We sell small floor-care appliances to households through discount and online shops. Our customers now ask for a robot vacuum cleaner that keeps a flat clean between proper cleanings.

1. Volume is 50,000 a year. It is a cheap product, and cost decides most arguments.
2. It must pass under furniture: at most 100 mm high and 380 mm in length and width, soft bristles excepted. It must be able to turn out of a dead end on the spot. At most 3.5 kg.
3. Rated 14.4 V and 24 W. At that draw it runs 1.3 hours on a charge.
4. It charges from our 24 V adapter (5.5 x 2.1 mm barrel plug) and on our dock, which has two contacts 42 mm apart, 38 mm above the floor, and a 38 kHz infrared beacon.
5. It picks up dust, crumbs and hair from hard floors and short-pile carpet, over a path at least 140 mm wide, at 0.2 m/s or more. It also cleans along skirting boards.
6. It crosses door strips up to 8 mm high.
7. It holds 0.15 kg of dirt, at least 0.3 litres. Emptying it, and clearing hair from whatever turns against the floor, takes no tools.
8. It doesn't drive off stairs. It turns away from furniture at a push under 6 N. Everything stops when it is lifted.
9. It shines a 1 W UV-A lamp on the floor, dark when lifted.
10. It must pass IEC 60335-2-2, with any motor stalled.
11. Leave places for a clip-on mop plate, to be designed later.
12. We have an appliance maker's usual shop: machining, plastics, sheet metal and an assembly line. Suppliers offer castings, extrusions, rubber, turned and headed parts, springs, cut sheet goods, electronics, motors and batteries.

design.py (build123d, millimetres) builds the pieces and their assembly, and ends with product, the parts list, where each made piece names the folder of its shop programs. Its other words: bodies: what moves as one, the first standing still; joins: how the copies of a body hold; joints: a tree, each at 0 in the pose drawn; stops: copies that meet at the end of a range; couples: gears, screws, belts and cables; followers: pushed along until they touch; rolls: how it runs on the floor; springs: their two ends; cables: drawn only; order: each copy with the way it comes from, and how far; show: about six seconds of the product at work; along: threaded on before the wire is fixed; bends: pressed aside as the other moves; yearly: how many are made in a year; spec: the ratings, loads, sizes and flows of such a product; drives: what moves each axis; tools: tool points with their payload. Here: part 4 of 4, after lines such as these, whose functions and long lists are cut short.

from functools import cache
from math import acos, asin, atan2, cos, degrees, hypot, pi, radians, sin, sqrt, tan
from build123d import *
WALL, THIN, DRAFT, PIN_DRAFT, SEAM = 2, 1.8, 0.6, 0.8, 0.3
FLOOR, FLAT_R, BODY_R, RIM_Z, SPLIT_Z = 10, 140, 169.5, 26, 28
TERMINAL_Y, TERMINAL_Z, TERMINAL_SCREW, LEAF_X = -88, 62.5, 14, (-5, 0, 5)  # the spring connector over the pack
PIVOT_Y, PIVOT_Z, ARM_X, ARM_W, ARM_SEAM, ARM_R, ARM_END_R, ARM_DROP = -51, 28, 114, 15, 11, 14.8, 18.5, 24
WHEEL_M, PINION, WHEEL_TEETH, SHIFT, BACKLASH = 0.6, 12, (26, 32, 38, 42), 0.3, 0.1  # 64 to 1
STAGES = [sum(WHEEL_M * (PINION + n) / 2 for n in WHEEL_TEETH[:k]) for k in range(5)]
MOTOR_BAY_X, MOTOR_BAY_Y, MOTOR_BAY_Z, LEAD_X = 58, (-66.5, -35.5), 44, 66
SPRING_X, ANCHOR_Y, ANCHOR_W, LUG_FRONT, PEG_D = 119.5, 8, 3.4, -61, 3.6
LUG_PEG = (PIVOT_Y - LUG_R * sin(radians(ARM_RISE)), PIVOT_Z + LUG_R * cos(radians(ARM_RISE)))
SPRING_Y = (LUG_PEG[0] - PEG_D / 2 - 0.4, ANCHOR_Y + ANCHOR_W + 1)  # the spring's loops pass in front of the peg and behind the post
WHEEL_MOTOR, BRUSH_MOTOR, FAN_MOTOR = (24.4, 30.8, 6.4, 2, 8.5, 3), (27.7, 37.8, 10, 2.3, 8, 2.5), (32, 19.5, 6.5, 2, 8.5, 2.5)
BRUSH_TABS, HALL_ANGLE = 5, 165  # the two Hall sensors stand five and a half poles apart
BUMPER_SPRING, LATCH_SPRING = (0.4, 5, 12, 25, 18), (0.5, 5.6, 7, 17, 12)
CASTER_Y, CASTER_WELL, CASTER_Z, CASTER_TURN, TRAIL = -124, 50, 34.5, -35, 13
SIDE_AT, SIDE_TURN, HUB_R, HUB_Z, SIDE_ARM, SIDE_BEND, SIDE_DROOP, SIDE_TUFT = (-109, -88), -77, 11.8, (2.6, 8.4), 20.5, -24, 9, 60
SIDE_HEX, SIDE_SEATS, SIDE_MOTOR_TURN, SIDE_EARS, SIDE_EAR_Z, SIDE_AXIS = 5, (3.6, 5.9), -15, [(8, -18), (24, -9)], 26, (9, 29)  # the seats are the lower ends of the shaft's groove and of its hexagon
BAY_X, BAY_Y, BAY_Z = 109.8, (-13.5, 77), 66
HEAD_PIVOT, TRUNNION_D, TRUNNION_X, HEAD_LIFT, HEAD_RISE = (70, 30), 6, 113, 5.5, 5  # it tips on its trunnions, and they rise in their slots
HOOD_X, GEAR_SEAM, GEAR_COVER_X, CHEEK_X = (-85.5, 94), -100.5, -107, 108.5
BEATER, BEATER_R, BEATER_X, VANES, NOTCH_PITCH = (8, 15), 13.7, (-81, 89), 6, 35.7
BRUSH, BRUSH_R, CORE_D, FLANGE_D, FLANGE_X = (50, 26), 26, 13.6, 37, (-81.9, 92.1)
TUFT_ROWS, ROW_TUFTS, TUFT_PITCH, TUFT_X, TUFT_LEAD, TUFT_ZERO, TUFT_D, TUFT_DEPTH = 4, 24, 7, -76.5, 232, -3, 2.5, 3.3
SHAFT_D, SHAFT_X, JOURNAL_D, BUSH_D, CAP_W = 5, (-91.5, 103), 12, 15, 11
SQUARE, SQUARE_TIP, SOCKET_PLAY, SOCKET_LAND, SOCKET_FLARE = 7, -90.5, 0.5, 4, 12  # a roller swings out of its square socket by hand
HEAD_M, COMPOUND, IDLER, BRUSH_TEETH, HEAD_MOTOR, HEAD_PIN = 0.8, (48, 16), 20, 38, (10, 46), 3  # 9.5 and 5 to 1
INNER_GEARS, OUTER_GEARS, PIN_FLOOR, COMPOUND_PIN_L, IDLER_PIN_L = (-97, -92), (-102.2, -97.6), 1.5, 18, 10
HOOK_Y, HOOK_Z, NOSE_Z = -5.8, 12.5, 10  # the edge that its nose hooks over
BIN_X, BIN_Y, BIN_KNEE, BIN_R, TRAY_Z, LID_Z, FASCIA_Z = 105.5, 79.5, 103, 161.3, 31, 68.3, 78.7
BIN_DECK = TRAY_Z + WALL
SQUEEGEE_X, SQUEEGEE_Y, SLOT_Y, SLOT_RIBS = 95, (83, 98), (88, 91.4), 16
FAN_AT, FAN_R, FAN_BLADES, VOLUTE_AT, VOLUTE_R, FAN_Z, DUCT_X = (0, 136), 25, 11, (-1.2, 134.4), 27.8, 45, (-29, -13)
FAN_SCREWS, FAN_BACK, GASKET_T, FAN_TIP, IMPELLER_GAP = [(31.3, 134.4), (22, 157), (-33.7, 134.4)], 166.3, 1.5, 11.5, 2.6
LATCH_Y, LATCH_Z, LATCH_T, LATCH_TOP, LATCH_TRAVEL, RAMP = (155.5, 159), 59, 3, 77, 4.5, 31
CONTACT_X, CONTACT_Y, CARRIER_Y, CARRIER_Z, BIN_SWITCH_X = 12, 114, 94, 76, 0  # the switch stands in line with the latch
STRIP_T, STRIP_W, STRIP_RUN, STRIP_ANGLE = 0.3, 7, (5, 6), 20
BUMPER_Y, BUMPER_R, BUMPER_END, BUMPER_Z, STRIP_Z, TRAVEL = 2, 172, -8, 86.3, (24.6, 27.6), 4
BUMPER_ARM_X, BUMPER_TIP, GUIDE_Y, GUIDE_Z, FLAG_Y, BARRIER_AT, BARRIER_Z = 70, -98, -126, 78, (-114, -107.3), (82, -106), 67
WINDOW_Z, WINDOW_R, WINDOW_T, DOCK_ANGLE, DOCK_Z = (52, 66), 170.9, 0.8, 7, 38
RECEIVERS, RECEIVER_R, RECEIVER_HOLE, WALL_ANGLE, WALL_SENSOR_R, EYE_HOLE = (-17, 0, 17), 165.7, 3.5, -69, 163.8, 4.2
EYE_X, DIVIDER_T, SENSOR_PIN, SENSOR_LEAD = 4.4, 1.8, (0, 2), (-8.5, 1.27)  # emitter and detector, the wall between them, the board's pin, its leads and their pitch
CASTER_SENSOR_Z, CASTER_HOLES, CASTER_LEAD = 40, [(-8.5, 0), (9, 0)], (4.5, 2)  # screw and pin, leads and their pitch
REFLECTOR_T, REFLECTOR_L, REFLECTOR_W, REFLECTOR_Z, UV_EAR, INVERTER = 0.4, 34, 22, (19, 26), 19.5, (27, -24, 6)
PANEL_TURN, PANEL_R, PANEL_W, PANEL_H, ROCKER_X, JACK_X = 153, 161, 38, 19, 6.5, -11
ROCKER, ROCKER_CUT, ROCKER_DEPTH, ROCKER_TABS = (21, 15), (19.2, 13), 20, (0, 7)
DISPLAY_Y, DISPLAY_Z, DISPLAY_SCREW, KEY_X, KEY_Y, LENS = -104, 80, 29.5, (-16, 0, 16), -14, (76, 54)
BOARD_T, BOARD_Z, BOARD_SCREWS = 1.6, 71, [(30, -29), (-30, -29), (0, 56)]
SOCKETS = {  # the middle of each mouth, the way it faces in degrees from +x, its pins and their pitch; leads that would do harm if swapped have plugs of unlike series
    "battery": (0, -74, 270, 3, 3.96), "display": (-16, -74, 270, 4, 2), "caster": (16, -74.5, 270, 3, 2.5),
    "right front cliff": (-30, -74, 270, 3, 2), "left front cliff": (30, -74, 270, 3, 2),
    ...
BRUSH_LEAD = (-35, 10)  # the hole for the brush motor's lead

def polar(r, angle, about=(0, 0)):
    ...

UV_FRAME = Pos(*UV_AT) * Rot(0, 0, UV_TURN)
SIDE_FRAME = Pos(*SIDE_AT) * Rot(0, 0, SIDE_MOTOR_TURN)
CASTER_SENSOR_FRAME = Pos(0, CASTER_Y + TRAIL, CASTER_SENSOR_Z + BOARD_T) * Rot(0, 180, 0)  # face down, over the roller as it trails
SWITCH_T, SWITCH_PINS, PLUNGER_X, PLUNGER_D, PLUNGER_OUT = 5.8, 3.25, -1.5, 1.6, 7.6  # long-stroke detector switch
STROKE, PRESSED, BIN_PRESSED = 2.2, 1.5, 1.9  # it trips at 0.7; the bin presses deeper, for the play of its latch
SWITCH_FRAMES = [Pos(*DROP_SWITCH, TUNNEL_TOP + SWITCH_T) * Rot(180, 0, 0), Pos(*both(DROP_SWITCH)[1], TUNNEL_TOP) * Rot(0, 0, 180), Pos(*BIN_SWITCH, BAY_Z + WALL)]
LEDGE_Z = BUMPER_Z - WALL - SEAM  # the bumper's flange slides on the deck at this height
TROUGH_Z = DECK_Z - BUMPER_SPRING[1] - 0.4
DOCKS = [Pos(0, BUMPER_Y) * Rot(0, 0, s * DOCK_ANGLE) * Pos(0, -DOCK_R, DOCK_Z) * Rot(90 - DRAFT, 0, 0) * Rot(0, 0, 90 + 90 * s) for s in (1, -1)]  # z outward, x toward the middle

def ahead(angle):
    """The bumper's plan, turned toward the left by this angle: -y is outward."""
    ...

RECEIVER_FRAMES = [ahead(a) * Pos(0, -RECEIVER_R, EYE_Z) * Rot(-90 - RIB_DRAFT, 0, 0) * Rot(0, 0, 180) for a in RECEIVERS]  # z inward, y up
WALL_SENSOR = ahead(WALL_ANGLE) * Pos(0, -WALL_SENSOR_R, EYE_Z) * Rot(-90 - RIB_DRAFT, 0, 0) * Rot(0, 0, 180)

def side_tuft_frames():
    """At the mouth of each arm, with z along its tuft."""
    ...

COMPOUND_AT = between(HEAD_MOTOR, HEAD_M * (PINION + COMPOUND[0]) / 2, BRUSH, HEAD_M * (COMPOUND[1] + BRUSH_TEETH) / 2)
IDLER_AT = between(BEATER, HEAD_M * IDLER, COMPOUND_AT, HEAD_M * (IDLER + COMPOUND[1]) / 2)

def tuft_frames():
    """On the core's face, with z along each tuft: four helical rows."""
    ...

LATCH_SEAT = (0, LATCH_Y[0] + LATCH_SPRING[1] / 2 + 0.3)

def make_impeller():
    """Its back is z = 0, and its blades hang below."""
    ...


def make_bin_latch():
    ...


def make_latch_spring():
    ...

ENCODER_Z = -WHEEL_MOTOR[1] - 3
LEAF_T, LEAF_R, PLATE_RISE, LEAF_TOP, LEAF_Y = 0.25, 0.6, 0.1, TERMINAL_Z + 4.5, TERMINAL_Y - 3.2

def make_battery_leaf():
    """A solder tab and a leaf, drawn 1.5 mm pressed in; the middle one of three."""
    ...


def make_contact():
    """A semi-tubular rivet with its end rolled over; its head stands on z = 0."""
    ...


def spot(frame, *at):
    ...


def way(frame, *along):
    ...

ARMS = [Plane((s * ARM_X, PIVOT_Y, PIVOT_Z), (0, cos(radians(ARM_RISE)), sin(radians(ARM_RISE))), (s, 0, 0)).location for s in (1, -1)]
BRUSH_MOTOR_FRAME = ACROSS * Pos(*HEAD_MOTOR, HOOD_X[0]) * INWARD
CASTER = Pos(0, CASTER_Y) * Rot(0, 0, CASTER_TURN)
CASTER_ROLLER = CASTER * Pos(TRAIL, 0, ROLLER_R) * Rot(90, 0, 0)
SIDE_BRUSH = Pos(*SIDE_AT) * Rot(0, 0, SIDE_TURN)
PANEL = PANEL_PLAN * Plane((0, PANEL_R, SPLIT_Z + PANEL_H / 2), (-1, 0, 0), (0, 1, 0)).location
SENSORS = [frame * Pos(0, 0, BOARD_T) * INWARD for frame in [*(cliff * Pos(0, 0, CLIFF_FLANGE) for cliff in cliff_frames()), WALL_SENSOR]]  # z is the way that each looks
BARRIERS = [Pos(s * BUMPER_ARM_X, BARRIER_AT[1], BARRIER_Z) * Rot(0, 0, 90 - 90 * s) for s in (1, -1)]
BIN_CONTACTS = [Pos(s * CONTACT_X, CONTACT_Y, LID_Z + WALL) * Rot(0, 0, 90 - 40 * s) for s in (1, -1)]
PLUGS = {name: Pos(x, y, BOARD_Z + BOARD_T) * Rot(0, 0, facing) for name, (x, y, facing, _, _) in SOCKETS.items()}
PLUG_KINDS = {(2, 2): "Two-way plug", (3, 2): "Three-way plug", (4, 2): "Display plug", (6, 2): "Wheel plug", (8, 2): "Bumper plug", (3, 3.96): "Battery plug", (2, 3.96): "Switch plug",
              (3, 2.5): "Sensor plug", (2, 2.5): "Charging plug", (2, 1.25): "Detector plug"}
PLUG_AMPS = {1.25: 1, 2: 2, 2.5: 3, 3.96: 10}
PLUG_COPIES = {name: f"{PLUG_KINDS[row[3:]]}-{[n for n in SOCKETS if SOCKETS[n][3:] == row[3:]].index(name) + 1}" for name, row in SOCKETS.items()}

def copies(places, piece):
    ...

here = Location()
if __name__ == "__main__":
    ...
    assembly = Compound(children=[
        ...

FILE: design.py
        Pos(*FAN_AT, FAN_Z - IMPELLER_GAP) * make_impeller(),  # Impeller-1
        here * make_bin_latch(),  # Bin latch-1
        Pos(*LATCH_SEAT, FAN_Z + WALL) * make_latch_spring(),  # Latch spring-1
        *copies(BIN_CONTACTS, make_contact()),  # Bin contact
    ])


# The product

def made(name, material, finish, **more):
    return {name: {"folder": name.lower().replace(" ", "_"), "material": material, "finish": finish, **more}}


def bought(name, sold_as, material, finish, grams, **more):
    return {name: {"bought": sold_as, "material": material, "finish": finish, "grams": grams, **more}}


def standard(sold_as, *names):
    return {name: {"bought": sold_as} for name in names}


def front_threads(motor):
    return [{"male": False, "d": motor[5], "pitch": {2.5: 0.45, 3: 0.5}[motor[5]], "from": [x, 0, 0], "to": [x, 0, -4]} for x in (motor[4], -motor[4])]


def some(name, first, last=None):
    return [f"{name}-{k}" for k in (range(first, last + 1) if last else range(1, first + 1))]


def put(names, start=None, travel=None, **more):
    return {"put": [names] if isinstance(names, str) else names, **({"from": list(start), "travel": travel} if start else {}), **more}


def hinge(name, on, moves, at, axis, **more):
    return {"name": name, "type": "hinge", "on": on, "moves": moves, "at": list(at), "axis": list(axis), **more}


def slide(name, on, moves, at, axis, span, **more):
    return {"name": name, "type": "slide", "on": on, "moves": moves, "at": list(at), "axis": list(axis), "range": span, **more}


def mesh(follows, drive, ratio, *pieces):
    return {"follows": follows, "drive": drive, "ratio": ratio, "between": list(pieces)}


GREY, LIGHT, YELLOW, WHITE, BLACK, SMOKE = "#cbc6c7 plastic", "#d6d3d3 plastic", "#fbb400 plastic", "#f2f0e8 plastic", "black plastic", "#55545c plastic"
POM = "acetal (POM)"
WHEEL_MOTOR_NAME, BRUSH_MOTOR_NAME = "small brushed DC motor 370, 12 V, 5600 rpm, 3 W, knurled shaft at both ends", "small brushed DC motor 385, 12 V, 9500 rpm, 7 W, knurled shaft 17"
FAN_MOTOR_NAME, SIDE_MOTOR_NAME = "flat brushed DC motor 500, 12 V, 9000 rpm, 4 W, knurled shaft", "side brush worm gear motor 12 V, 215 rpm, 0.03 N m, 1.5 W"
SWITCH_NAME, CONNECTOR_NAME = "changeover detector switch with a plunger of 2.2 mm stroke, 1 A 30 V", "leaf-spring battery connector, 3 ways at 5 mm, 5 A"
RIVET_NAME = "semi-tubular rivet 4 x 6, oval head, nickel-plated brass"
UP, DOWN, LEFT, RIGHT, REAR, FRONT = (0, 0, 1), (0, 0, -1), (1, 0, 0), (-1, 0, 0), (0, 1, 0), (0, -1, 0)

pieces = {}
for title in ("Chassis", "Battery door", "Left cover", "Right cover", "Left horn cover", "Right horn cover", "Bumper strip", "Left arm case", "Right arm case", "Arm lid",
              "Caster turntable", "Hood", "Gear case", "Gear cover", "Idle cheek", "Retainer", "Comb", "Bin body", "Bin lid", "Bin fascia", "Fan cover", "Brush core", "Top shell"):
    pieces |= made(title, "ABS", GREY)
for title in ("Wheel pinion", "Second gear", "Axle gear", "Brush pinion", "Idler gear", "Brush gear"):
    pieces |= made(title, POM, WHITE)
for title in ("First gear", "Third gear", "Compound gear", "Beater gear"):  # nylon runs on acetal
    pieces |= made(title, "PA6", WHITE)
for title in ("Axle", "Caster stem", "Caster pin", "Compound pin", "Idler pin"):  # each is knurled where it sits in plastic
    pieces |= made(title, "cold-heading steel C10C", "nickel" if title.startswith("Caster") else "steel")
for title in ("Arm spring", "Bumper spring", "Latch spring"):
    pieces |= made(title, "spring steel", "steel")
for (count, pitch), title in PLUG_KINDS.items():  # socket and plug are one piece
    pieces |= bought(title, f"wire-to-board socket with keyed plug, {count} ways at {pitch} mm, {PLUG_AMPS[pitch]} A", "PA66", "white plastic", 0.05 * count * pitch ** 2)
pieces |= {
    **made("Top plate", "ABS", "#b9bbc0 plastic"), **made("Display lens", "PC", SMOKE), **made("Bumper", "ABS", "#6f6f76 plastic"), **made("Bumper window", "PC", "#221c24 plastic"),
    **made("Switch panel", "ABS", BLACK), **made("Contact carrier", "ABS", "red plastic"), **made("Contact strip", "phosphor bronze", "nickel", flexible=True),
    **made("Main board", "FR4", "green"), **made("Sensor board", "FR4", "green"), **made("Caster board", "FR4", "green"), **made("Cliff window", "PC", SMOKE), **made("UV window", "acrylic", "clear"),
    **made("Reflector", "stainless steel 304", "stainless steel"), **made("Bin plug", "TPE", GREY),
    **made("Wheel hub", "ABS", LIGHT), **made("Hub cap", "ABS", LIGHT), **made("Tyre", "TPE", "black rubber"), **made("Caster roller", "PA6", BLACK),
    **made("Side brush hub", "PA6", "#f7e017 plastic"), **made("Roller shaft", "stainless steel 304", "stainless steel"), **made("Beater", "TPE", YELLOW),
    **made("Beater flange", POM, LIGHT), **made("Beater drive", POM, LIGHT), **made("Bearing cap", POM, YELLOW), **made("Bin floor", "PC", "clear"), **made("Squeegee", "TPE", YELLOW),
    **made("Filter frame", "PP", "#f9a326 plastic"), **made("Filter medium", "felt", "white felt"), **made("Fan gasket", "foam", "black foam"),
    **made("Impeller", POM, BLACK), **made("Bin latch", POM, LIGHT),
    **standard("TAPPING 2.9x9.5", "Door screw", "Cover screw", "Shell screw", "Side motor screw"), **standard("TAPPING 2.9x6.5", "Lamp screw"), **standard("TAPPING 2.2x9.5", "Cliff screw"),
    **standard("TAPPING 2.2x6.5", "Display screw", "Carrier screw", "Strip screw", "Guide screw", "Barrier screw", "Board screw", "Caster sensor screw", "Arm screw",
               "Hood screw", "Gear cover screw", "Bin screw", "Lid screw", "Comb screw", "Fan cover screw", "Connector screw", "Horn screw"),
    **standard("ISO7045 M3x5", "Wheel motor screw"), **standard("ISO7045 M2.5x5", "Brush motor screw", "Fan motor screw"),  # each has a locking patch
    **standard("ISO7089 M4", "Caster washer"), **standard("DIN137 M4", "Contact washer"),
    **bought("Gear pin", "needle roller 2 x 13.8, DIN 5402", "bearing steel 100Cr6", "steel", 0.34),
    **bought("Caster magnet", "plastic-bonded neodymium ring magnet 13 x 6.5 x 4, magnetised across", "neodymium", BLACK, 2.3),
    **bought("Bumper pad", "self-adhesive rubber strip 5 x 1", "rubber", "black rubber", 2.7),
    **standard("DIN6799 3.2", "Caster clip"), **standard("JACK 5.5x2.1", "Charging socket"), **standard("ISO4035 M8x1", "Socket nut"),
    **bought("Guide washer", "large washer 2.7 x 8 x 0.8", "steel", "zinc steel", 0.3),
    **bought("Inner bush", "sintered bush 3 x 5 x 4", "sintered bronze", "bronze", 0.3), **bought("Outer bush", "sintered bush 5 x 8 x 4", "sintered bronze", "bronze", 0.8),
    **bought("Roller bush", "flanged sintered bush 12 x 15 x 6", "sintered bronze", "bronze", 3), **bought("Caster bush", "flanged sintered bush 4 x 7 x 10", "sintered bronze", "bronze", 2.1),
    **bought("Battery", "Ni-MH battery pack 14.4 V 2.2 Ah, 12 sub-C cells, with thermistor, 70 C thermostat, resettable fuse, contact plates, keyway and pull ribbon", "steel", "green plastic", 550),
    **bought("Battery connector", CONNECTOR_NAME, "PA66", BLACK, 1.3), **bought("Battery leaf", CONNECTOR_NAME, "phosphor bronze", "nickel", 0.1, flexible=True),
    **bought("Display", "LCD display module 5 V with three touch keys", "FR4", "green", 24),
    **bought("Infrared receiver", "infrared receiver 38 kHz 5 V", "epoxy", BLACK, 0.4), **bought("Light barrier", "slotted light barrier 5 V with plug", "PBT", BLACK, 1.2),
    **bought("Dock contact", RIVET_NAME, "brass", "nickel", 0.6, set=True), **bought("Bin contact", RIVET_NAME, "brass", "nickel", 0.6, set=True),
    **bought("Solder tag", "solder tag M4, tail bent up 45 deg", "brass, tinned", "tinned", 0.15),
    **bought("Power switch", "rectangular rocker switch 21 x 15, cut-out 19.2 x 13, 1-pole, 6 A", "PA66", BLACK, 4),
    **bought("Microswitch", SWITCH_NAME, "PBT", BLACK, 0.5), **bought("Switch plunger", SWITCH_NAME, "PBT", "red plastic", 0.01),
    **bought("UV lamp", "cold-cathode UV-A lamp 1 W with silicone holders", "glass", "#9a9cab plastic", 4), **bought("Lamp inverter", "cold-cathode lamp inverter 15 V 1.5 W", "FR4", "#c9822e plastic", 9),
    **bought("Wheel motor", WHEEL_MOTOR_NAME, "steel", "zinc steel", 50, threads=front_threads(WHEEL_MOTOR)), **bought("Wheel motor shaft", WHEEL_MOTOR_NAME, "steel", "steel", 1.1),
    **bought("Encoder board", "Hall encoder board 5 V for a 370 motor, with socket", "FR4", "green", 2), **bought("Encoder magnet", "plastic-bonded ring magnet 12 x 2 x 2.6, 12 poles", "ferrite", BLACK, 1.2),
    **bought("Brush motor", BRUSH_MOTOR_NAME, "steel", "zinc steel", 75, threads=front_threads(BRUSH_MOTOR)), **bought("Brush motor shaft", BRUSH_MOTOR_NAME, "steel", "steel", 1.7),
    **bought("Fan motor", FAN_MOTOR_NAME, "steel", "zinc steel", 45, threads=front_threads(FAN_MOTOR)), **bought("Fan motor shaft", FAN_MOTOR_NAME, "steel", "steel", 0.8),
    **bought("Side brush motor", SIDE_MOTOR_NAME, "steel", "zinc steel", 68),
    **bought("Side brush shaft", SIDE_MOTOR_NAME, "steel", "steel", 5), **bought("Side brush ring", "O-ring 3 x 1", "rubber", "black rubber", 0.01),
    # The roller's tufts are trimmed 0.8 longer, so that they reach the floor and bend on it; they are drawn as far as they reach when bent
    **bought("Tuft", "nylon bristle tuft 2.5 x 22", "PA6", YELLOW, 0.08), **bought("Side tuft", "nylon bristle tuft 3.2 x 66", "PA6", "white plastic", 0.5),
}

TUFTS, RIVETS = some("Tuft", TUFT_ROWS * ROW_TUFTS), some("Dock contact", 2) + some("Bin contact", 2)
bodies = {
    "frame": ["Chassis-1"],
    "bumper": ["Bumper-1", "Bumper window-1", "Bumper pad-1", "Bumper strip-1", "Sensor board-5", *some("Contact washer", 2),
               *some("Strip screw", 8), *some("Infrared receiver", 3), *some("Dock contact", 2), *some("Solder tag", 2), *some("Guide washer", 2), *some("Guide screw", 2)],
    "caster": ["Caster turntable-1", "Caster pin-1", "Caster stem-1", "Caster clip-1"], "caster roller": ["Caster roller-1", "Caster magnet-1"],
    "side brush": ["Side brush shaft-1", "Side brush hub-1", "Side brush ring-1", *some("Side tuft", 3)],
    "head": ["Hood-1", "Gear case-1", "Gear cover-1", "Idle cheek-1", "Retainer-1", "Brush motor-1", "Compound pin-1", "Idler pin-1", *some("Hood screw", 4), *some("Gear cover screw", 3),
             *some("Brush motor screw", 2), *some("Roller bush", 2), *some("Bearing cap", 2)],
    "brush rotor": ["Brush motor shaft-1", "Brush pinion-1"], "compound gear": ["Compound gear-1"], "idler": ["Idler gear-1"],
    "beater": ["Beater gear-1", "Roller shaft-1", "Beater-1", "Beater drive-1", "Beater flange-1"], "bristle roller": ["Brush gear-1", "Roller shaft-2", "Brush core-1", *TUFTS],
    "bin": ["Bin floor-1", "Bin body-1", "Bin lid-1", "Bin fascia-1", "Squeegee-1", "Bin plug-1", "Comb-1", "Filter frame-1", "Filter medium-1", "Fan gasket-1", "Fan cover-1", "Fan motor-1", "Latch spring-1",
            *some("Bin screw", 6), *some("Lid screw", 8), *some("Comb screw", 2), *some("Fan cover screw", 3), *some("Fan motor screw", 2), *some("Bin contact", 2), *some("Solder tag", 3, 4), *some("Contact washer", 3, 4)],
    "fan": ["Fan motor shaft-1", "Impeller-1"], "latch": ["Bin latch-1"], "bin plunger": ["Switch plunger-3"],
}
joins = [
    ["Top plate-1", "Top shell-1", "glue"], ["Display lens-1", "Top shell-1", "glue"], ["Fan gasket-1", "Fan cover-1", "glue"], ["Bumper window-1", "Bumper-1", "glue"],  # by double-sided tape
    ["Bumper pad-1", "Bumper-1", "glue"], ["Caster magnet-1", "Caster roller-1", "glue"], ["Lamp inverter-1", "Chassis-1", "glue"], ["Bin plug-1", "Bin floor-1", "snap"],
    ["Power switch-1", "Switch panel-1", "snap"], ["Retainer-1", "Idle cheek-1", "snap"], ["Filter medium-1", "Filter frame-1", "weld"],
    ["Caster bush-1", "Chassis-1", "press"], ["Caster stem-1", "Caster turntable-1", "press"], ["Caster pin-1", "Caster turntable-1", "press"], ["Caster clip-1", "Caster stem-1", "snap"],
    ["Side brush ring-1", "Side brush shaft-1", "snap"], ["Side brush ring-1", "Side brush hub-1", "press"],
    ["Brush pinion-1", "Brush motor shaft-1", "press"], ["Impeller-1", "Fan motor shaft-1", "press"], ["Beater-1", "Roller shaft-1", "overmould"], ["Brush core-1", "Roller shaft-2", "overmould"],
    *([name, "Gear case-1", "press"] for name in ["Compound pin-1", "Idler pin-1", *some("Roller bush", 2)]),
    *([name, "Roller shaft-1", "press"] for name in ("Beater drive-1", "Beater flange-1")),
    # Each tuft is folded over an anchor wire that bites into the wall of its hole; the wires aren't drawn
    *([name, "Brush core-1", "press"] for name in TUFTS), *([name, "Side brush hub-1", "press"] for name in some("Side tuft", 3)),
    *([name, "Bumper-1", "glue"] for name in [*some("Infrared receiver", 3), "Sensor board-5"]), *([name, "Main board-1", "solder"] for name in PLUG_COPIES.values()),
    *([rivet, held, "stake"] for rivet, wall, tag in zip(RIVETS, ["Bumper-1"] * 2 + ["Bin lid-1"] * 2, some("Solder tag", 4)) for held in (wall, tag)),
]
joints = [
    hinge("caster swivel", "frame", "caster", (0, CASTER_Y, CASTER_Z), UP),
    hinge("caster roll", "caster", "caster roller", spot(CASTER_ROLLER, 0, 0, 0), way(CASTER_ROLLER, 0, 0, 1)),
    hinge("side brush", "frame", "side brush", (*SIDE_AT, FLOOR), UP),
    {"name": "head float", "type": "turn-slide", "on": "frame", "moves": "head", "at": [0, *HEAD_PIVOT], "axis": list(UP), "about": list(RIGHT), "range": {"slide": [0, HEAD_RISE], "turn": [0, HEAD_LIFT]},
     "holds_by": "load"},  # it rests on its lower stops, and the floor lifts it; tipping and rising end at the same pads in the bay's roof
    hinge("bristle roller", "head", "bristle roller", (0, *BRUSH), LEFT), hinge("beater", "head", "beater", (0, *BEATER), LEFT),
    hinge("compound gear", "head", "compound gear", (INNER_GEARS[0], *COMPOUND_AT), LEFT), hinge("idler", "head", "idler", (INNER_GEARS[0], *IDLER_AT), LEFT),
    hinge("brush rotor", "head", "brush rotor", (HOOD_X[0], *HEAD_MOTOR), LEFT),
    slide("bumper", "frame", "bumper", (0, GUIDE_Y, LEDGE_Z), REAR, [0, TRAVEL]),  # a hit on one side also turns it a degree in its slots
    slide("bin", "frame", "bin", (0, BIN_Y, LID_Z), REAR, [0, 100], comes_out=True, after={"latch": LATCH_TRAVEL}),
    slide("latch", "bin", "latch", (*LATCH_SEAT, LATCH_Z), DOWN, [0, LATCH_TRAVEL]),
    slide("bin switch", "frame", "bin plunger", spot(SWITCH_FRAMES[2], PLUNGER_X, PLUNGER_OUT - BIN_PRESSED, SWITCH_T / 2), REAR, [BIN_PRESSED - STROKE, BIN_PRESSED]),
    hinge("fan", "bin", "fan", (*FAN_AT, FAN_Z), DOWN),
]
couples = [
    mesh("compound gear", "bristle roller", -BRUSH_TEETH / COMPOUND[1], "Compound gear-1", "Brush gear-1"), mesh("brush rotor", "compound gear", -COMPOUND[0] / PINION, "Brush pinion-1", "Compound gear-1"),
    mesh("idler", "compound gear", -COMPOUND[1] / IDLER, "Idler gear-1", "Compound gear-1"), mesh("beater", "idler", -1, "Beater gear-1", "Idler gear-1"),
]
drives = [
    {"joint": "bristle roller", "by": ["Brush motor-1", "Brush motor shaft-1"], "rated": 0.06, "peak": 0.19, "speed": 5040},
    {"joint": "side brush", "by": ["Side brush motor-1", "Side brush shaft-1"], "rated": 0.03, "peak": 0.1, "speed": 1290},
    {"joint": "fan", "by": ["Fan motor-1", "Fan motor shaft-1"], "rated": 0.003, "peak": 0.012, "speed": 54000},
]
stops = [
    {"joint": "head float.turn", "at": 0, "between": ["Hood-1", "Left cover-1"]}, {"joint": "head float.turn", "at": HEAD_LIFT, "between": ["Idle cheek-1", "Chassis-1"]},
    {"joint": "head float.slide", "at": 0, "between": ["Idle cheek-1", "Left horn cover-1"]}, {"joint": "head float.slide", "at": HEAD_RISE, "between": ["Idle cheek-1", "Chassis-1"]},
    *({"joint": "bumper", "at": at, "between": ["Bumper-1", "Top shell-1"]} for at in (0, TRAVEL)),
    {"joint": "latch", "at": 0, "between": ["Bin latch-1", "Bin lid-1"]}, {"joint": "latch", "at": LATCH_TRAVEL, "between": ["Bin latch-1", "Fan cover-1"]},
]
followers = [{"joint": "bin switch", "between": ["Switch plunger-3", "Bin lid-1"], "toward": 1}]
springs = [{"copy": "Latch spring-1", "from": ["bin", [*LATCH_SEAT, FAN_Z + WALL]], "to": ["latch", [*LATCH_SEAT, LATCH_Z]]}]
wheel_units = []

for n, (side, s, arm) in enumerate(zip(("left", "right"), (1, -1), ARMS), 1):
    case, out, back = f"{side.title()} arm case-1", (s, 0, 0), (-s, 0, 0)
    screws, pins, motor_screws = some("Arm screw", 4 * n - 3, 4 * n), some("Gear pin", 3 * n - 2, 3 * n), some("Wheel motor screw", 2 * n - 1, 2 * n)
    train = [f"{name}-{n}" for name in ("Wheel pinion", "First gear", "Second gear", "Third gear", "Axle gear")]
    shafts = [f"{side} {name}" for name in ("rotor", "first gear", "second gear", "third gear", "wheel")]
    bodies[f"{side} arm"] = [case, *(f"{name}-{n}" for name in ("Arm lid", "Wheel motor", "Encoder board", "Inner bush", "Outer bush")), *screws, *pins, *motor_screws]
    bodies |= {shaft: [gear] for shaft, gear in zip(shafts, train)} | {f"{side} plunger": [f"Switch plunger-{n}"]}
    bodies[shafts[0]] += [f"Wheel motor shaft-{n}", f"Encoder magnet-{n}"]
    bodies[shafts[4]] += [f"{name}-{n}" for name in ("Axle", "Wheel hub", "Hub cap", "Tyre")]
    joins += [[f"{a}-{n}", f"{b}-{n}", "press"] for a, b in (("Wheel pinion", "Wheel motor shaft"), ("Encoder magnet", "Wheel motor shaft"), ("Outer bush", "Arm lid"), ("Axle gear", "Axle"),
                                                            ("Wheel hub", "Axle"), ("Tyre", "Wheel hub"))]
    joins += [*([name, case, "press"] for name in [f"Inner bush-{n}", *pins]), [f"Hub cap-{n}", f"Wheel hub-{n}", "glue"], [f"Encoder board-{n}", f"Wheel motor-{n}", "solder"]]
    joints += [hinge(f"{side} arm", "frame", f"{side} arm", spot(arm, 0, 0, 0), RIGHT, range=[0, ARM_DROP], lifted=True, holds_by="load"),
               *(hinge(shaft, f"{side} arm", shaft, spot(arm, x, 0, ARM_W / 2), LEFT) for shaft, x in zip(shafts, STAGES)),
               slide(f"{side} drop switch", "frame", f"{side} plunger", spot(SWITCH_FRAMES[n - 1], PLUNGER_X, PLUNGER_OUT, SWITCH_T / 2), REAR, [0, STROKE])]
    couples += [mesh(shafts[k], shafts[k + 1], -WHEEL_TEETH[k] / PINION, train[k], train[k + 1]) for k in (3, 2, 1, 0)]
    drives.append({"joint": f"{side} wheel", "by": [f"Wheel motor-{n}", f"Wheel motor shaft-{n}"], "rated": 0.15, "peak": 0.5, "speed": 420})
    stops += [{"joint": f"{side} arm", "at": at, "between": [case, "Chassis-1"]} for at in (0, ARM_DROP)]
    followers.append({"joint": f"{side} drop switch", "between": [f"Switch plunger-{n}", case], "toward": -1})
    spring_z = TROUGH_Z + BUMPER_SPRING[1] / 2 + 0.1
    springs += [{"copy": f"Arm spring-{n}", "from": [f"{side} arm", [s * SPRING_X, SPRING_Y[0], LUG_PEG[1]]], "to": ["frame", [s * SPRING_X, SPRING_Y[1], LUG_PEG[1]]]},
                {"copy": f"Bumper spring-{n}", "from": ["bumper", [s * BUMPER_ARM_X, BUMPER_TIP, spring_z]], "to": ["frame", [s * BUMPER_ARM_X, BUMPER_TIP + BUMPER_SPRING[4], spring_z]]}]
    wheel_units += [
        {"group": f"{side} lid", "steps": [put(f"Arm lid-{n}"), put(f"Outer bush-{n}", back, 15)]},
        {"group": f"{side} wheel", "steps": [put(f"Wheel hub-{n}"), put(f"Tyre-{n}", out, 25), put(f"Hub cap-{n}", out, 15)]},
        {"group": f"{side} wheel unit", "steps": [
            put(case), put([f"Inner bush-{n}", *pins], out, 25), put([f"Wheel motor-{n}", f"Wheel motor shaft-{n}"], back, 25), put(motor_screws, out, 20),
            put(f"Encoder board-{n}", back, 15), put(f"Encoder magnet-{n}", back, 15), put([train[0], train[3]], out, 20), put(train[1], out, 20), put(train[2], out, 20),
            put(f"Axle-{n}", out, 20), put(train[4], out, 35), put(f"@{side} lid", out, 30), put(screws, out, 30), put(f"@{side} wheel", out, 25)]}]


def swung_in(name, at, angle):
    """A roller goes into its socket at a slant, and swings up into the idle cheek."""
    x, z = polar(HOOD_X[0] - SHAFT_X[0] + 0.5, -angle)
    return put(name, turn={"at": [SQUARE_TIP + 0.7 * SOCKET_LAND, *at], "axis": list(REAR), "angle": angle}, path=[[x, 0, z], [0, 0, -60]])


order = [
    *wheel_units,
    # The roller's core and the beater are moulded on their shafts, not slid on
    {"group": "bristle roller", "steps": [put("Roller shaft-2"), put("Brush core-1", LEFT, 200), *(put(name, way(frame, 0, 0, 1), 20) for name, frame in zip(TUFTS, tuft_frames()))]},
    {"group": "beater", "steps": [put("Roller shaft-1"), put("Beater-1", LEFT, 200), put("Beater drive-1", RIGHT, 15), put("Beater flange-1", LEFT, 20)]},
    {"group": "brush head", "steps": [
        put("Gear case-1"), put(["Compound pin-1", "Idler pin-1", *some("Roller bush", 2)], RIGHT, 30), put("Hood-1", LEFT, 20), put(some("Hood screw", 2), RIGHT, 30),
        put(["Brush motor-1", "Brush motor shaft-1"], LEFT, 22), put(some("Brush motor screw", 2), RIGHT, 30), put(["Beater gear-1", "Brush gear-1", "Brush pinion-1"], RIGHT, 30),
        put("Idler gear-1", RIGHT, 30), put("Compound gear-1", RIGHT, 30), put("Gear cover-1", RIGHT, 20), put(some("Gear cover screw", 3), RIGHT, 20),
        put("Idle cheek-1", LEFT, 20), put(some("Hood screw", 3, 4), LEFT, 25), swung_in("@beater", BEATER, 8), swung_in("@bristle roller", BRUSH, 10),
        put(some("Bearing cap", 2), LEFT, 20),
        put("Retainer-1", turn={"at": [CHEEK_X, HOOK_Y, HOOK_Z], "axis": list(RIGHT), "angle": 12}, path=[[0, *polar(2.5, -12)], [0, 0, -35]])]},
    {"group": "caster roller", "steps": [put("Caster roller-1"), put("Caster magnet-1", way(CASTER_ROLLER, 0, 0, 1), 15)]},
    {"group": "caster", "steps": [put("Caster turntable-1"), put("Caster stem-1", UP, 20), put("@caster roller", DOWN, 25), put("Caster pin-1", way(CASTER_ROLLER, 0, 0, 1), 45)]},
    {"group": "side brush", "steps": [put("Side brush hub-1"), *(put(name, way(SIDE_BRUSH * frame, 0, 0, 1), 15) for name, frame in zip(some("Side tuft", 3), side_tuft_frames()))]},
    {"group": "fan", "steps": [put("Fan cover-1"), put(["Fan motor-1", "Fan motor shaft-1"], UP, 20), put(some("Fan motor screw", 2), DOWN, 20), put(["Impeller-1", "Fan gasket-1"], DOWN, 15)]},
    {"group": "filter", "steps": [put("Filter frame-1"), put("Filter medium-1", UP, 10)]},
    {"group": "bin lid", "steps": [put("Bin lid-1"), put(some("Contact washer", 3, 4), DOWN, 20), put(some("Solder tag", 3, 4), DOWN, 20), put(some("Bin contact", 2), UP, 15)]},
    {"group": "bin", "steps": [
        put("Bin floor-1"), put("Squeegee-1", UP, 35), put("Bin body-1", UP, 30), put(some("Bin screw", 6), DOWN, 25),
        put("Comb-1", UP, 60), put(some("Comb screw", 2), UP, 45), put("@fan", UP, 45), put(some("Fan cover screw", 3), UP, 35), put("Latch spring-1", UP, 30), put("Bin latch-1", UP, 30),
        put("Bin fascia-1", REAR, 25), put("@bin lid", UP, 30), put(some("Lid screw", 8), UP, 20), put("@filter", FRONT, 95), put("Bin plug-1", FRONT, 40)]},
    {"group": "switch panel", "steps": [put("Switch panel-1"), put(["Power switch-1", "Charging socket-1"], way(PANEL, 0, 0, 1), 30), put("Socket nut-1", way(PANEL, 0, 0, -1), 20)]},
    {"group": "bumper", "steps": [put("Bumper-1"), put(["Bumper window-1", "Bumper pad-1"], FRONT, 140), put(some("Infrared receiver", 3), REAR, 20), put("Sensor board-5", way(WALL_SENSOR, 0, 0, 1), 20),
                                  put(some("Contact washer", 2), REAR, 20), put(some("Solder tag", 2), REAR, 20),
                                  *(put(name, way(frame, 0, 0, 1), 15) for name, frame in zip(RIVETS, DOCKS))]},
    {"group": "top", "steps": [
        put("Top shell-1"), put(["Display-1", "Contact carrier-1", *some("Light barrier", 2)], DOWN, 65), put(some("Contact strip", 2), DOWN, 55),
        put(some("Display screw", 2) + some("Carrier screw", 2) + some("Barrier screw", 2), DOWN, 65), put("@bumper", UP, 70), put(some("Guide washer", 2), DOWN, 60), put(some("Guide screw", 2), DOWN, 65),
        put(some("Bumper spring", 2), UP, 15), put("Top plate-1", UP, 15), put("Display lens-1", UP, 15)]},
    {"group": "main board", "steps": [put("Main board-1"), put(list(PLUG_COPIES.values()), UP, 15)]},
    put("Chassis-1"), put([*some("Cliff window", 4), "UV window-1", "Lamp inverter-1"], UP, 70), put([*some("Sensor board", 4), "Caster board-1", "UV lamp-1"], UP, 70), put("Reflector-1", UP, 65),
    put(["Side brush motor-1", "Side brush shaft-1"], UP, 75), put([*some("Cliff screw", 4), "Caster sensor screw-1", *some("Lamp screw", 2), *some("Side motor screw", 2)], UP, 70),
    put("Caster bush-1", DOWN, 45), put("@caster", DOWN, 50), put("Caster washer-1", UP, 20), put("Caster clip-1", way(CASTER, -1, 0, 0), 12),

    put("@left wheel unit", DOWN, 80), put("@right wheel unit", DOWN, 80), put("@brush head", DOWN, 70),
    put(["Left cover-1", "Right cover-1", "Left horn cover-1", "Right horn cover-1"], DOWN, 40), put(some("Cover screw", 4), DOWN, 25), put(some("Horn screw", 2), UP, 50),
    *(put([f"Microswitch-{k}", f"Switch plunger-{k}"], UP, 25) for k in (1, 2, 3)), put(some("Arm spring", 2), UP, 30),
    put(["Battery connector-1", *some("Battery leaf", 3)], UP, 25), put(some("Connector screw", 2), UP, 25), put("@switch panel", UP, 55), put("@main board", UP, 20), put(some("Board screw", 3), UP, 20),
    put("@bin", REAR, 110),
    put("@top", UP, 65), put(some("Shell screw", 6), DOWN, 70), put("Bumper strip-1", DOWN, 40),
    put(some("Strip screw", 8), DOWN, 50), put("Battery-1", DOWN, 60), put("Battery door-1", path=[[0, 2.7, 0], [0, 0, -20]]), put(some("Door screw", 2), DOWN, 25),
    put("Side brush ring-1", DOWN, 15), put("@side brush", DOWN, 15),
]


def lead(d, colour, *marks):
    """Marks are (body, point) or (body, point, direction); without a direction the lead runs on smoothly."""
    through = []
    for k, (body, point, *given) in enumerate(marks):
        here = Vector(*point)
        run = Vector(*given[0]) if given else (here - Vector(*marks[k - 1][1])).normalized() + (Vector(*marks[k + 1][1]) - here).normalized()
        through.append([body, [round(v, 3) for v in point], [round(v, 3) for v in run.normalized()]])
    return {"d": d, "finish": f"{colour} plastic", "through": through}


def plug(name, across=0):
    return "frame", spot(PLUGS[name], 2, across, 1.2 * SOCKETS[name][4]), way(PLUGS[name], 1, 0, 0)


def via(*points, s=1):
    return [("frame", (s * x, y, z)) for x, y, z in points]


def end(body, frame, at, along):
    return body, spot(frame, *at), way(frame, *along)


def ribbon(name, d, colours, marks, ends, first=0):
    """Wires that leave a plug side by side and follow the marks; each then goes to its end, a mark or a list of marks. Of a pair, each takes the nearer."""
    pins, pitch = SOCKETS[name][3:]
    ends = [e if isinstance(e, list) else [e] for e in ends]
    across, rows = Vector(*way(PLUGS[name], 0, 1, 0)), []
    for body, point, run in lead(d, "", plug(name), *marks, (*ends[0][0][:2], DOWN))["through"][1:-1]:
        across = (across - Vector(*run) * across.dot(Vector(*run))).normalized()
        rows.append((body, Vector(*point), across * (d + 0.2), run))
    if len(ends) == 2:
        ends.sort(key=lambda e: Vector(*e[0][1]).dot(across))
    return [lead(d, colour, plug(name, (first + k - (pins - 1) / 2) * pitch), *((body, tuple(point + step * (k - (len(ends) - 1) / 2)), run) for body, point, step, run in rows), *last)
            for k, (colour, last) in enumerate(zip(colours, ends))]


def header(body, frame, x, pitch):
    """Three holes in a row across a small board, entered from its back."""
    return [end(body, frame, (x, pitch * k, 0), UP) for k in (1, 0, -1)]


def receiver_leg(n, leg):
    """Legs -1, 0 and 1 are output, ground and supply."""
    return end("bumper", RECEIVER_FRAMES[n], (2.54 * leg, -7, 2.6), REAR)


def in_bumper(angle, z):
    return "bumper", spot(ahead(angle), 0, 1.5 - RECEIVER_R, z)


PAIR, TRIPLE, COLOURS = ("red", "black"), ("black", "red", "yellow"), ("red", "black", "orange", "blue", "white", "green")
SIDE_TAB, TAG_TIP = WHEEL_MOTOR[1] + 18, (11.4, 0, -8.1)

# Supply and stop circuit
#   VBAT   14.4 V, 1.7 A running, 4.6 A with every motor at its limit: battery > spring connector (5 A) > battery plug (10 A) > resettable fuse F1 (5 A) > switch plug (10 A)
#          > power switch (6 A) > main board. The switch cuts every drive.
#   +5V    0.3 A, from the step-down converter U2, fed by VBAT or VCHG: controller, encoders, sensors, receivers and display. Switching on or docking starts U2, and the
#          controller holds it on; stranded or under 12 V it lets go, and the pack then gives 1.6 mA. Switched off for 3 s and on again, it starts anew.
#   EMIT   5 V, 0.1 A, pulsed by Q9: the five infrared emitters. The controller takes the lit reading less the dark one, so daylight or a broken lead reads as a cliff.
#   VCHG   24 V, 0.6 A, from the charging socket or the two dock contacts, through a diode each, the step-down switch Q5 and a shunt, to the battery.
#          The thermistor ends the charge; the pack's thermostat stands behind it.
#   The motors are pulsed down to their 12 V.
#   Wheel motors     0.25 A, limited to 0.64 A (0.5 N m)   H-bridges U3 and U4   six-way leads, which also carry the Hall encoders
#   Brush motor      0.75 A, cut at 2 A                    Q1 with a shunt       two-way lead through the bay's roof
#   Side brush       0.12 A, cut at 0.35 A                 Q2 with a shunt       two-way lead
#   Fan              0.35 A, cut at 0.7 A                  Q3 with a shunt       two leads > contact strips > bin contacts > two leads
#   UV lamp          0.1 A                                 Q4                    two-way lead > inverter > two leads
#   Four cliff sensors, the wall sensor, the caster's Hall sensor, two light barriers, three receivers and the bin switch have an input each.
#   The two drop switches lie in series on their break contacts; each opens in the last 1.5 degrees of its arm's drop.
#   There are no brakes and no stop button: a cliff, a dropped wheel or a missing bin makes the controller stop motors and lamp.
#   Each lead to the top shell or the bumper lies in a loop, long enough to be plugged in with the top held 100 mm up.
cables = [
    *ribbon("battery", 1.8, ("red", "white", "black"), via((0, -85, 74.5)), [("frame", (x, LEAF_Y + LEAF_T / 2, make_battery_leaf().bounding_box().max.Z), DOWN) for x in LEAF_X]),
    *ribbon("display", 1, COLOURS, via((-18, -92, 70), (-40, -108, 62), (-40, -132, 62), (-15, -142, 66), (10, -142, 71), (18, -135, 75)),
            [("frame", (x, DISPLAY_Y - 21, DISPLAY_Z - BOARD_T - 2.4), REAR) for x in (21, 19, 17, 15)]),
    *ribbon("caster", 0.9, TRIPLE, via((14, -98, 69), (-2, -111, 55)), header("frame", CASTER_SENSOR_FRAME, *CASTER_LEAD)),
    *ribbon("wall", 0.9, TRIPLE, via((-112, 16, 80), (-124, -12, 80), (-118, -42, 79), (-104, -66, 74), (-112, -86, 62), (-134, -72, 58)), header("bumper", SENSORS[4], *SENSOR_LEAD)),
    *ribbon("lamp", 1, PAIR, via((72, -68, 70), (96, -80, 58)), [end("frame", UV_FRAME, (INVERTER[0], y, 45), DOWN) for y in (-7.5, -4.5)]),
    lead(1, "white", end("frame", UV_FRAME, (INVERTER[0] - 0.64, -3, 23), RIGHT), end("frame", UV_FRAME, (17.5, -2, 21.5), RIGHT)),
    lead(1, "white", end("frame", UV_FRAME, (INVERTER[0] - 0.64, -8, 33), RIGHT), end("frame", UV_FRAME, (-17, 0, 31), RIGHT), end("frame", UV_FRAME, (-23, 0, 25.5), DOWN), end("frame", UV_FRAME, (-17.5, 0, 20), LEFT)),
    *ribbon("side brush", 1, PAIR, via((-58, -70, 68), (-59, -87, 52)), [
        end("frame", SIDE_FRAME, (SIDE_TAB, SIDE_AXIS[0], SIDE_AXIS[1] + 8.2), DOWN),
        [end("frame", SIDE_FRAME, (SIDE_TAB + 1, SIDE_AXIS[0] + 4, SIDE_AXIS[1] + 4), DOWN), end("frame", SIDE_FRAME, (SIDE_TAB, SIDE_AXIS[0], SIDE_AXIS[1] - 7.8), DOWN)]]),
    *ribbon("brush", 1.1, PAIR, [("frame", (*BRUSH_LEAD, BAY_Z + 1), DOWN)],
            [[("head", (BRUSH_LEAD[0] + 1, BRUSH_LEAD[1] + 5 * s, 55)), end("head", BRUSH_MOTOR_FRAME, (-0.33 * s * BRUSH_MOTOR[0], 0, -BRUSH_MOTOR[1] - BRUSH_TABS), UP)] for s in (1, -1)]),
    *ribbon("switch", 1.8, ("red", "red"), via((-109, 41, 74), (-114, 49, 54)), [end("frame", PANEL, (ROCKER_X + x, 0, -ROCKER_DEPTH), UP) for x in ROCKER_TABS]),
    *ribbon("jack", 1.1, PAIR, via((-110, 59, 73), (-117, 69, 52)), [end("frame", PANEL, (JACK_X + x, 0, -13), UP) for x in (-1.5, 1.5)]),
    *ribbon("bin", 0.7, ("black", "black"), via((38, 70, 76), (10, 70, 76)), [end("frame", SWITCH_FRAMES[2], (x, -4, SWITCH_T / 2 + 0.25), DOWN) for x in (-5.08, 0)]),
    *ribbon("bumper", 0.8, COLOURS, via((107, 13, 77), (107, -24, 75), (107, -60, 74), (97, -108, 56), (50, -120, 54), (-10, -120, 56), (-22, -131, 50)) + [("frame", (0, -152, 43), (0.2, -1, -0.1))],
            [receiver_leg(1, 0), [in_bumper(-6, 45), in_bumper(-14, 45), receiver_leg(0, -1)], receiver_leg(1, -1), [in_bumper(6, 45), in_bumper(14, 45), receiver_leg(2, -1)], receiver_leg(1, 1)], 3),
]
for n, (side, s) in enumerate((("left", 1), ("right", -1))):
    cables += [
        *ribbon(f"{side} wheel", 0.9, COLOURS, via((61, -50, 67), s=s) + [("frame", (s * LEAD_X, PIVOT_Y, MOTOR_BAY_Z + 1), DOWN)],
                [end(f"{side} arm", ARMS[n], (1.2 * k - 3, s * 8.4, ENCODER_Z - 5.2), UP) for k in range(6)]),
        *ribbon(f"{side} front cliff", 0.9, TRIPLE, via((30, -100, 70), (46, -130, 48), s=s), header("frame", SENSORS[n], *SENSOR_LEAD)),
        *ribbon(f"{side} cliff", 0.9, TRIPLE, via((114, -4, 79), (120, -42, 78), (142, -50, 58), s=s), header("frame", SENSORS[2 + n], *SENSOR_LEAD)),
        *ribbon(f"{side} bump", 0.9, TRIPLE, via((82, -33, 74), (96, -52, 68), (80, -66, 62), (62, -72, 58), (60, -90, 52), (68, -101, 49), s=s), [end("frame", BARRIERS[n], (x, 0, -7), UP) for x in (-2, 0, 2)]),
        *ribbon(f"{side} drop", 0.9, ("black", "black"), via((108, -10, 72), (114, -17, 62), s=s), [end("frame", SWITCH_FRAMES[n], (x, -5, SWITCH_T / 2), REAR) for x in (-5.08, 5.08)]),
        lead(1.2, PAIR[n], plug("fan", -s), *via((-32, 71 + n, 74 + 2 * n), (-84, 70, 74 + 2 * n), (-90, 75, 78 + 2 * n), (-80, 77, 81 + 2 * n), (s * CONTACT_X - 14, 70 + 6 * n, 80 + 2 * n), (s * CONTACT_X, 81, 76.5)),
             ("frame", (s * CONTACT_X, CARRIER_Y - STRIP_RUN[0], CARRIER_Z - STRIP_T / 2), REAR)),
        lead(1, PAIR[n], ("bin", spot(BIN_CONTACTS[n], *TAG_TIP), REAR), ("bin", (s * 19, FAN_AT[1] - 5, LID_Z - 1.2), (-s, 1.3, 0.15)), ("bin", (s * (0.33 * FAN_MOTOR[0] + 0.2), FAN_AT[1], LID_Z - 1), (-s, 0.3, 0))),
        lead(1.2, PAIR[n], plug("bumper", -5 - 2 * s), *via((106.5 - s, 8, 80), (106.5 - s, -24, 80), (106.5 - s, -60, 78 + s), (101, -110, 54 + s), (52, -126, 58 + s), (-14, -126, 61 + s), (s * 9 - 12, -139, 55)),
             ("frame", (s * 9, -152, DOCK_Z + 4), (0, -1, -0.6)), ("bumper", spot(DOCKS[n], *TAG_TIP), FRONT)),
        *(lead(0.8, colour, (*receiver_leg(1, leg)[:2], DOWN), in_bumper(4 * s, 48.5 - 1.5 * leg), in_bumper(13 * s, 48.5 - 1.5 * leg), receiver_leg(1 + s, leg)) for leg, colour in enumerate(PAIR[::-1])),
    ]

ROLL = 500
product = {
    "name": "Robot vacuum cleaner with beater and bristle roller", "yearly": 50000,
    "pieces": pieces, "bodies": bodies, "joins": joins, "joints": joints, "stops": stops, "couples": couples, "followers": followers, "springs": springs, "drives": drives,
    "bends": [[f"Contact strip-{k}", f"Bin contact-{k}"] for k in (1, 2)],
    "rolls": {"along": [0, -1, 0], "wheels": [["left wheel", "Tyre-1"], ["right wheel", "Tyre-2"]]},
    "tools": [{"on": "Bin floor-1", "at": [0, 110, BIN_DECK], "payload_kg": 0.15}],
    "cables": cables, "order": order,
    "show": [
        {"move": {"roll": 80, "caster swivel": 90 - CASTER_TURN, "caster roll": -300, "side brush": 360, "bristle roller": -540, "fan": 1800}, "seconds": 1},
        {"move": {"roll": ROLL, "caster roll": -2500, "side brush": 1440, "bristle roller": -2160, "fan": 7200, "head float.slide": HEAD_RISE / 2, "head float.turn": HEAD_LIFT / 3}, "seconds": 2.2, "steady": True},
        {"move": {"bumper": TRAVEL, "side brush": 1620, "bristle roller": -2430, "fan": 8100, "head float.slide": 0, "head float.turn": 0}, "seconds": 0.4},
        {"move": {"roll": ROLL - 150, "bumper": 0, "caster swivel": -90 - CASTER_TURN, "caster roll": -3200, "side brush": 2160, "bristle roller": -3240, "fan": 10800}, "seconds": 1.1},
        {"move": {"latch": LATCH_TRAVEL}, "seconds": 0.3}, {"move": {"bin": 90}, "seconds": 1},
    ],
    "spec": {"size": [344, None, 90], "grams": 3000, "volts": 14.4, "watts": 24, "run_hours": 1.3,
             "flows": [{"of": "air", "bar": 0.004, "in": [5, sum(SLOT_Y) / 2, FLOOR - 1.5], "out": [sum(DUCT_X) / 2 - 2, BODY_R - 3, BIN_DECK + 6], "bore": 2}]},
}
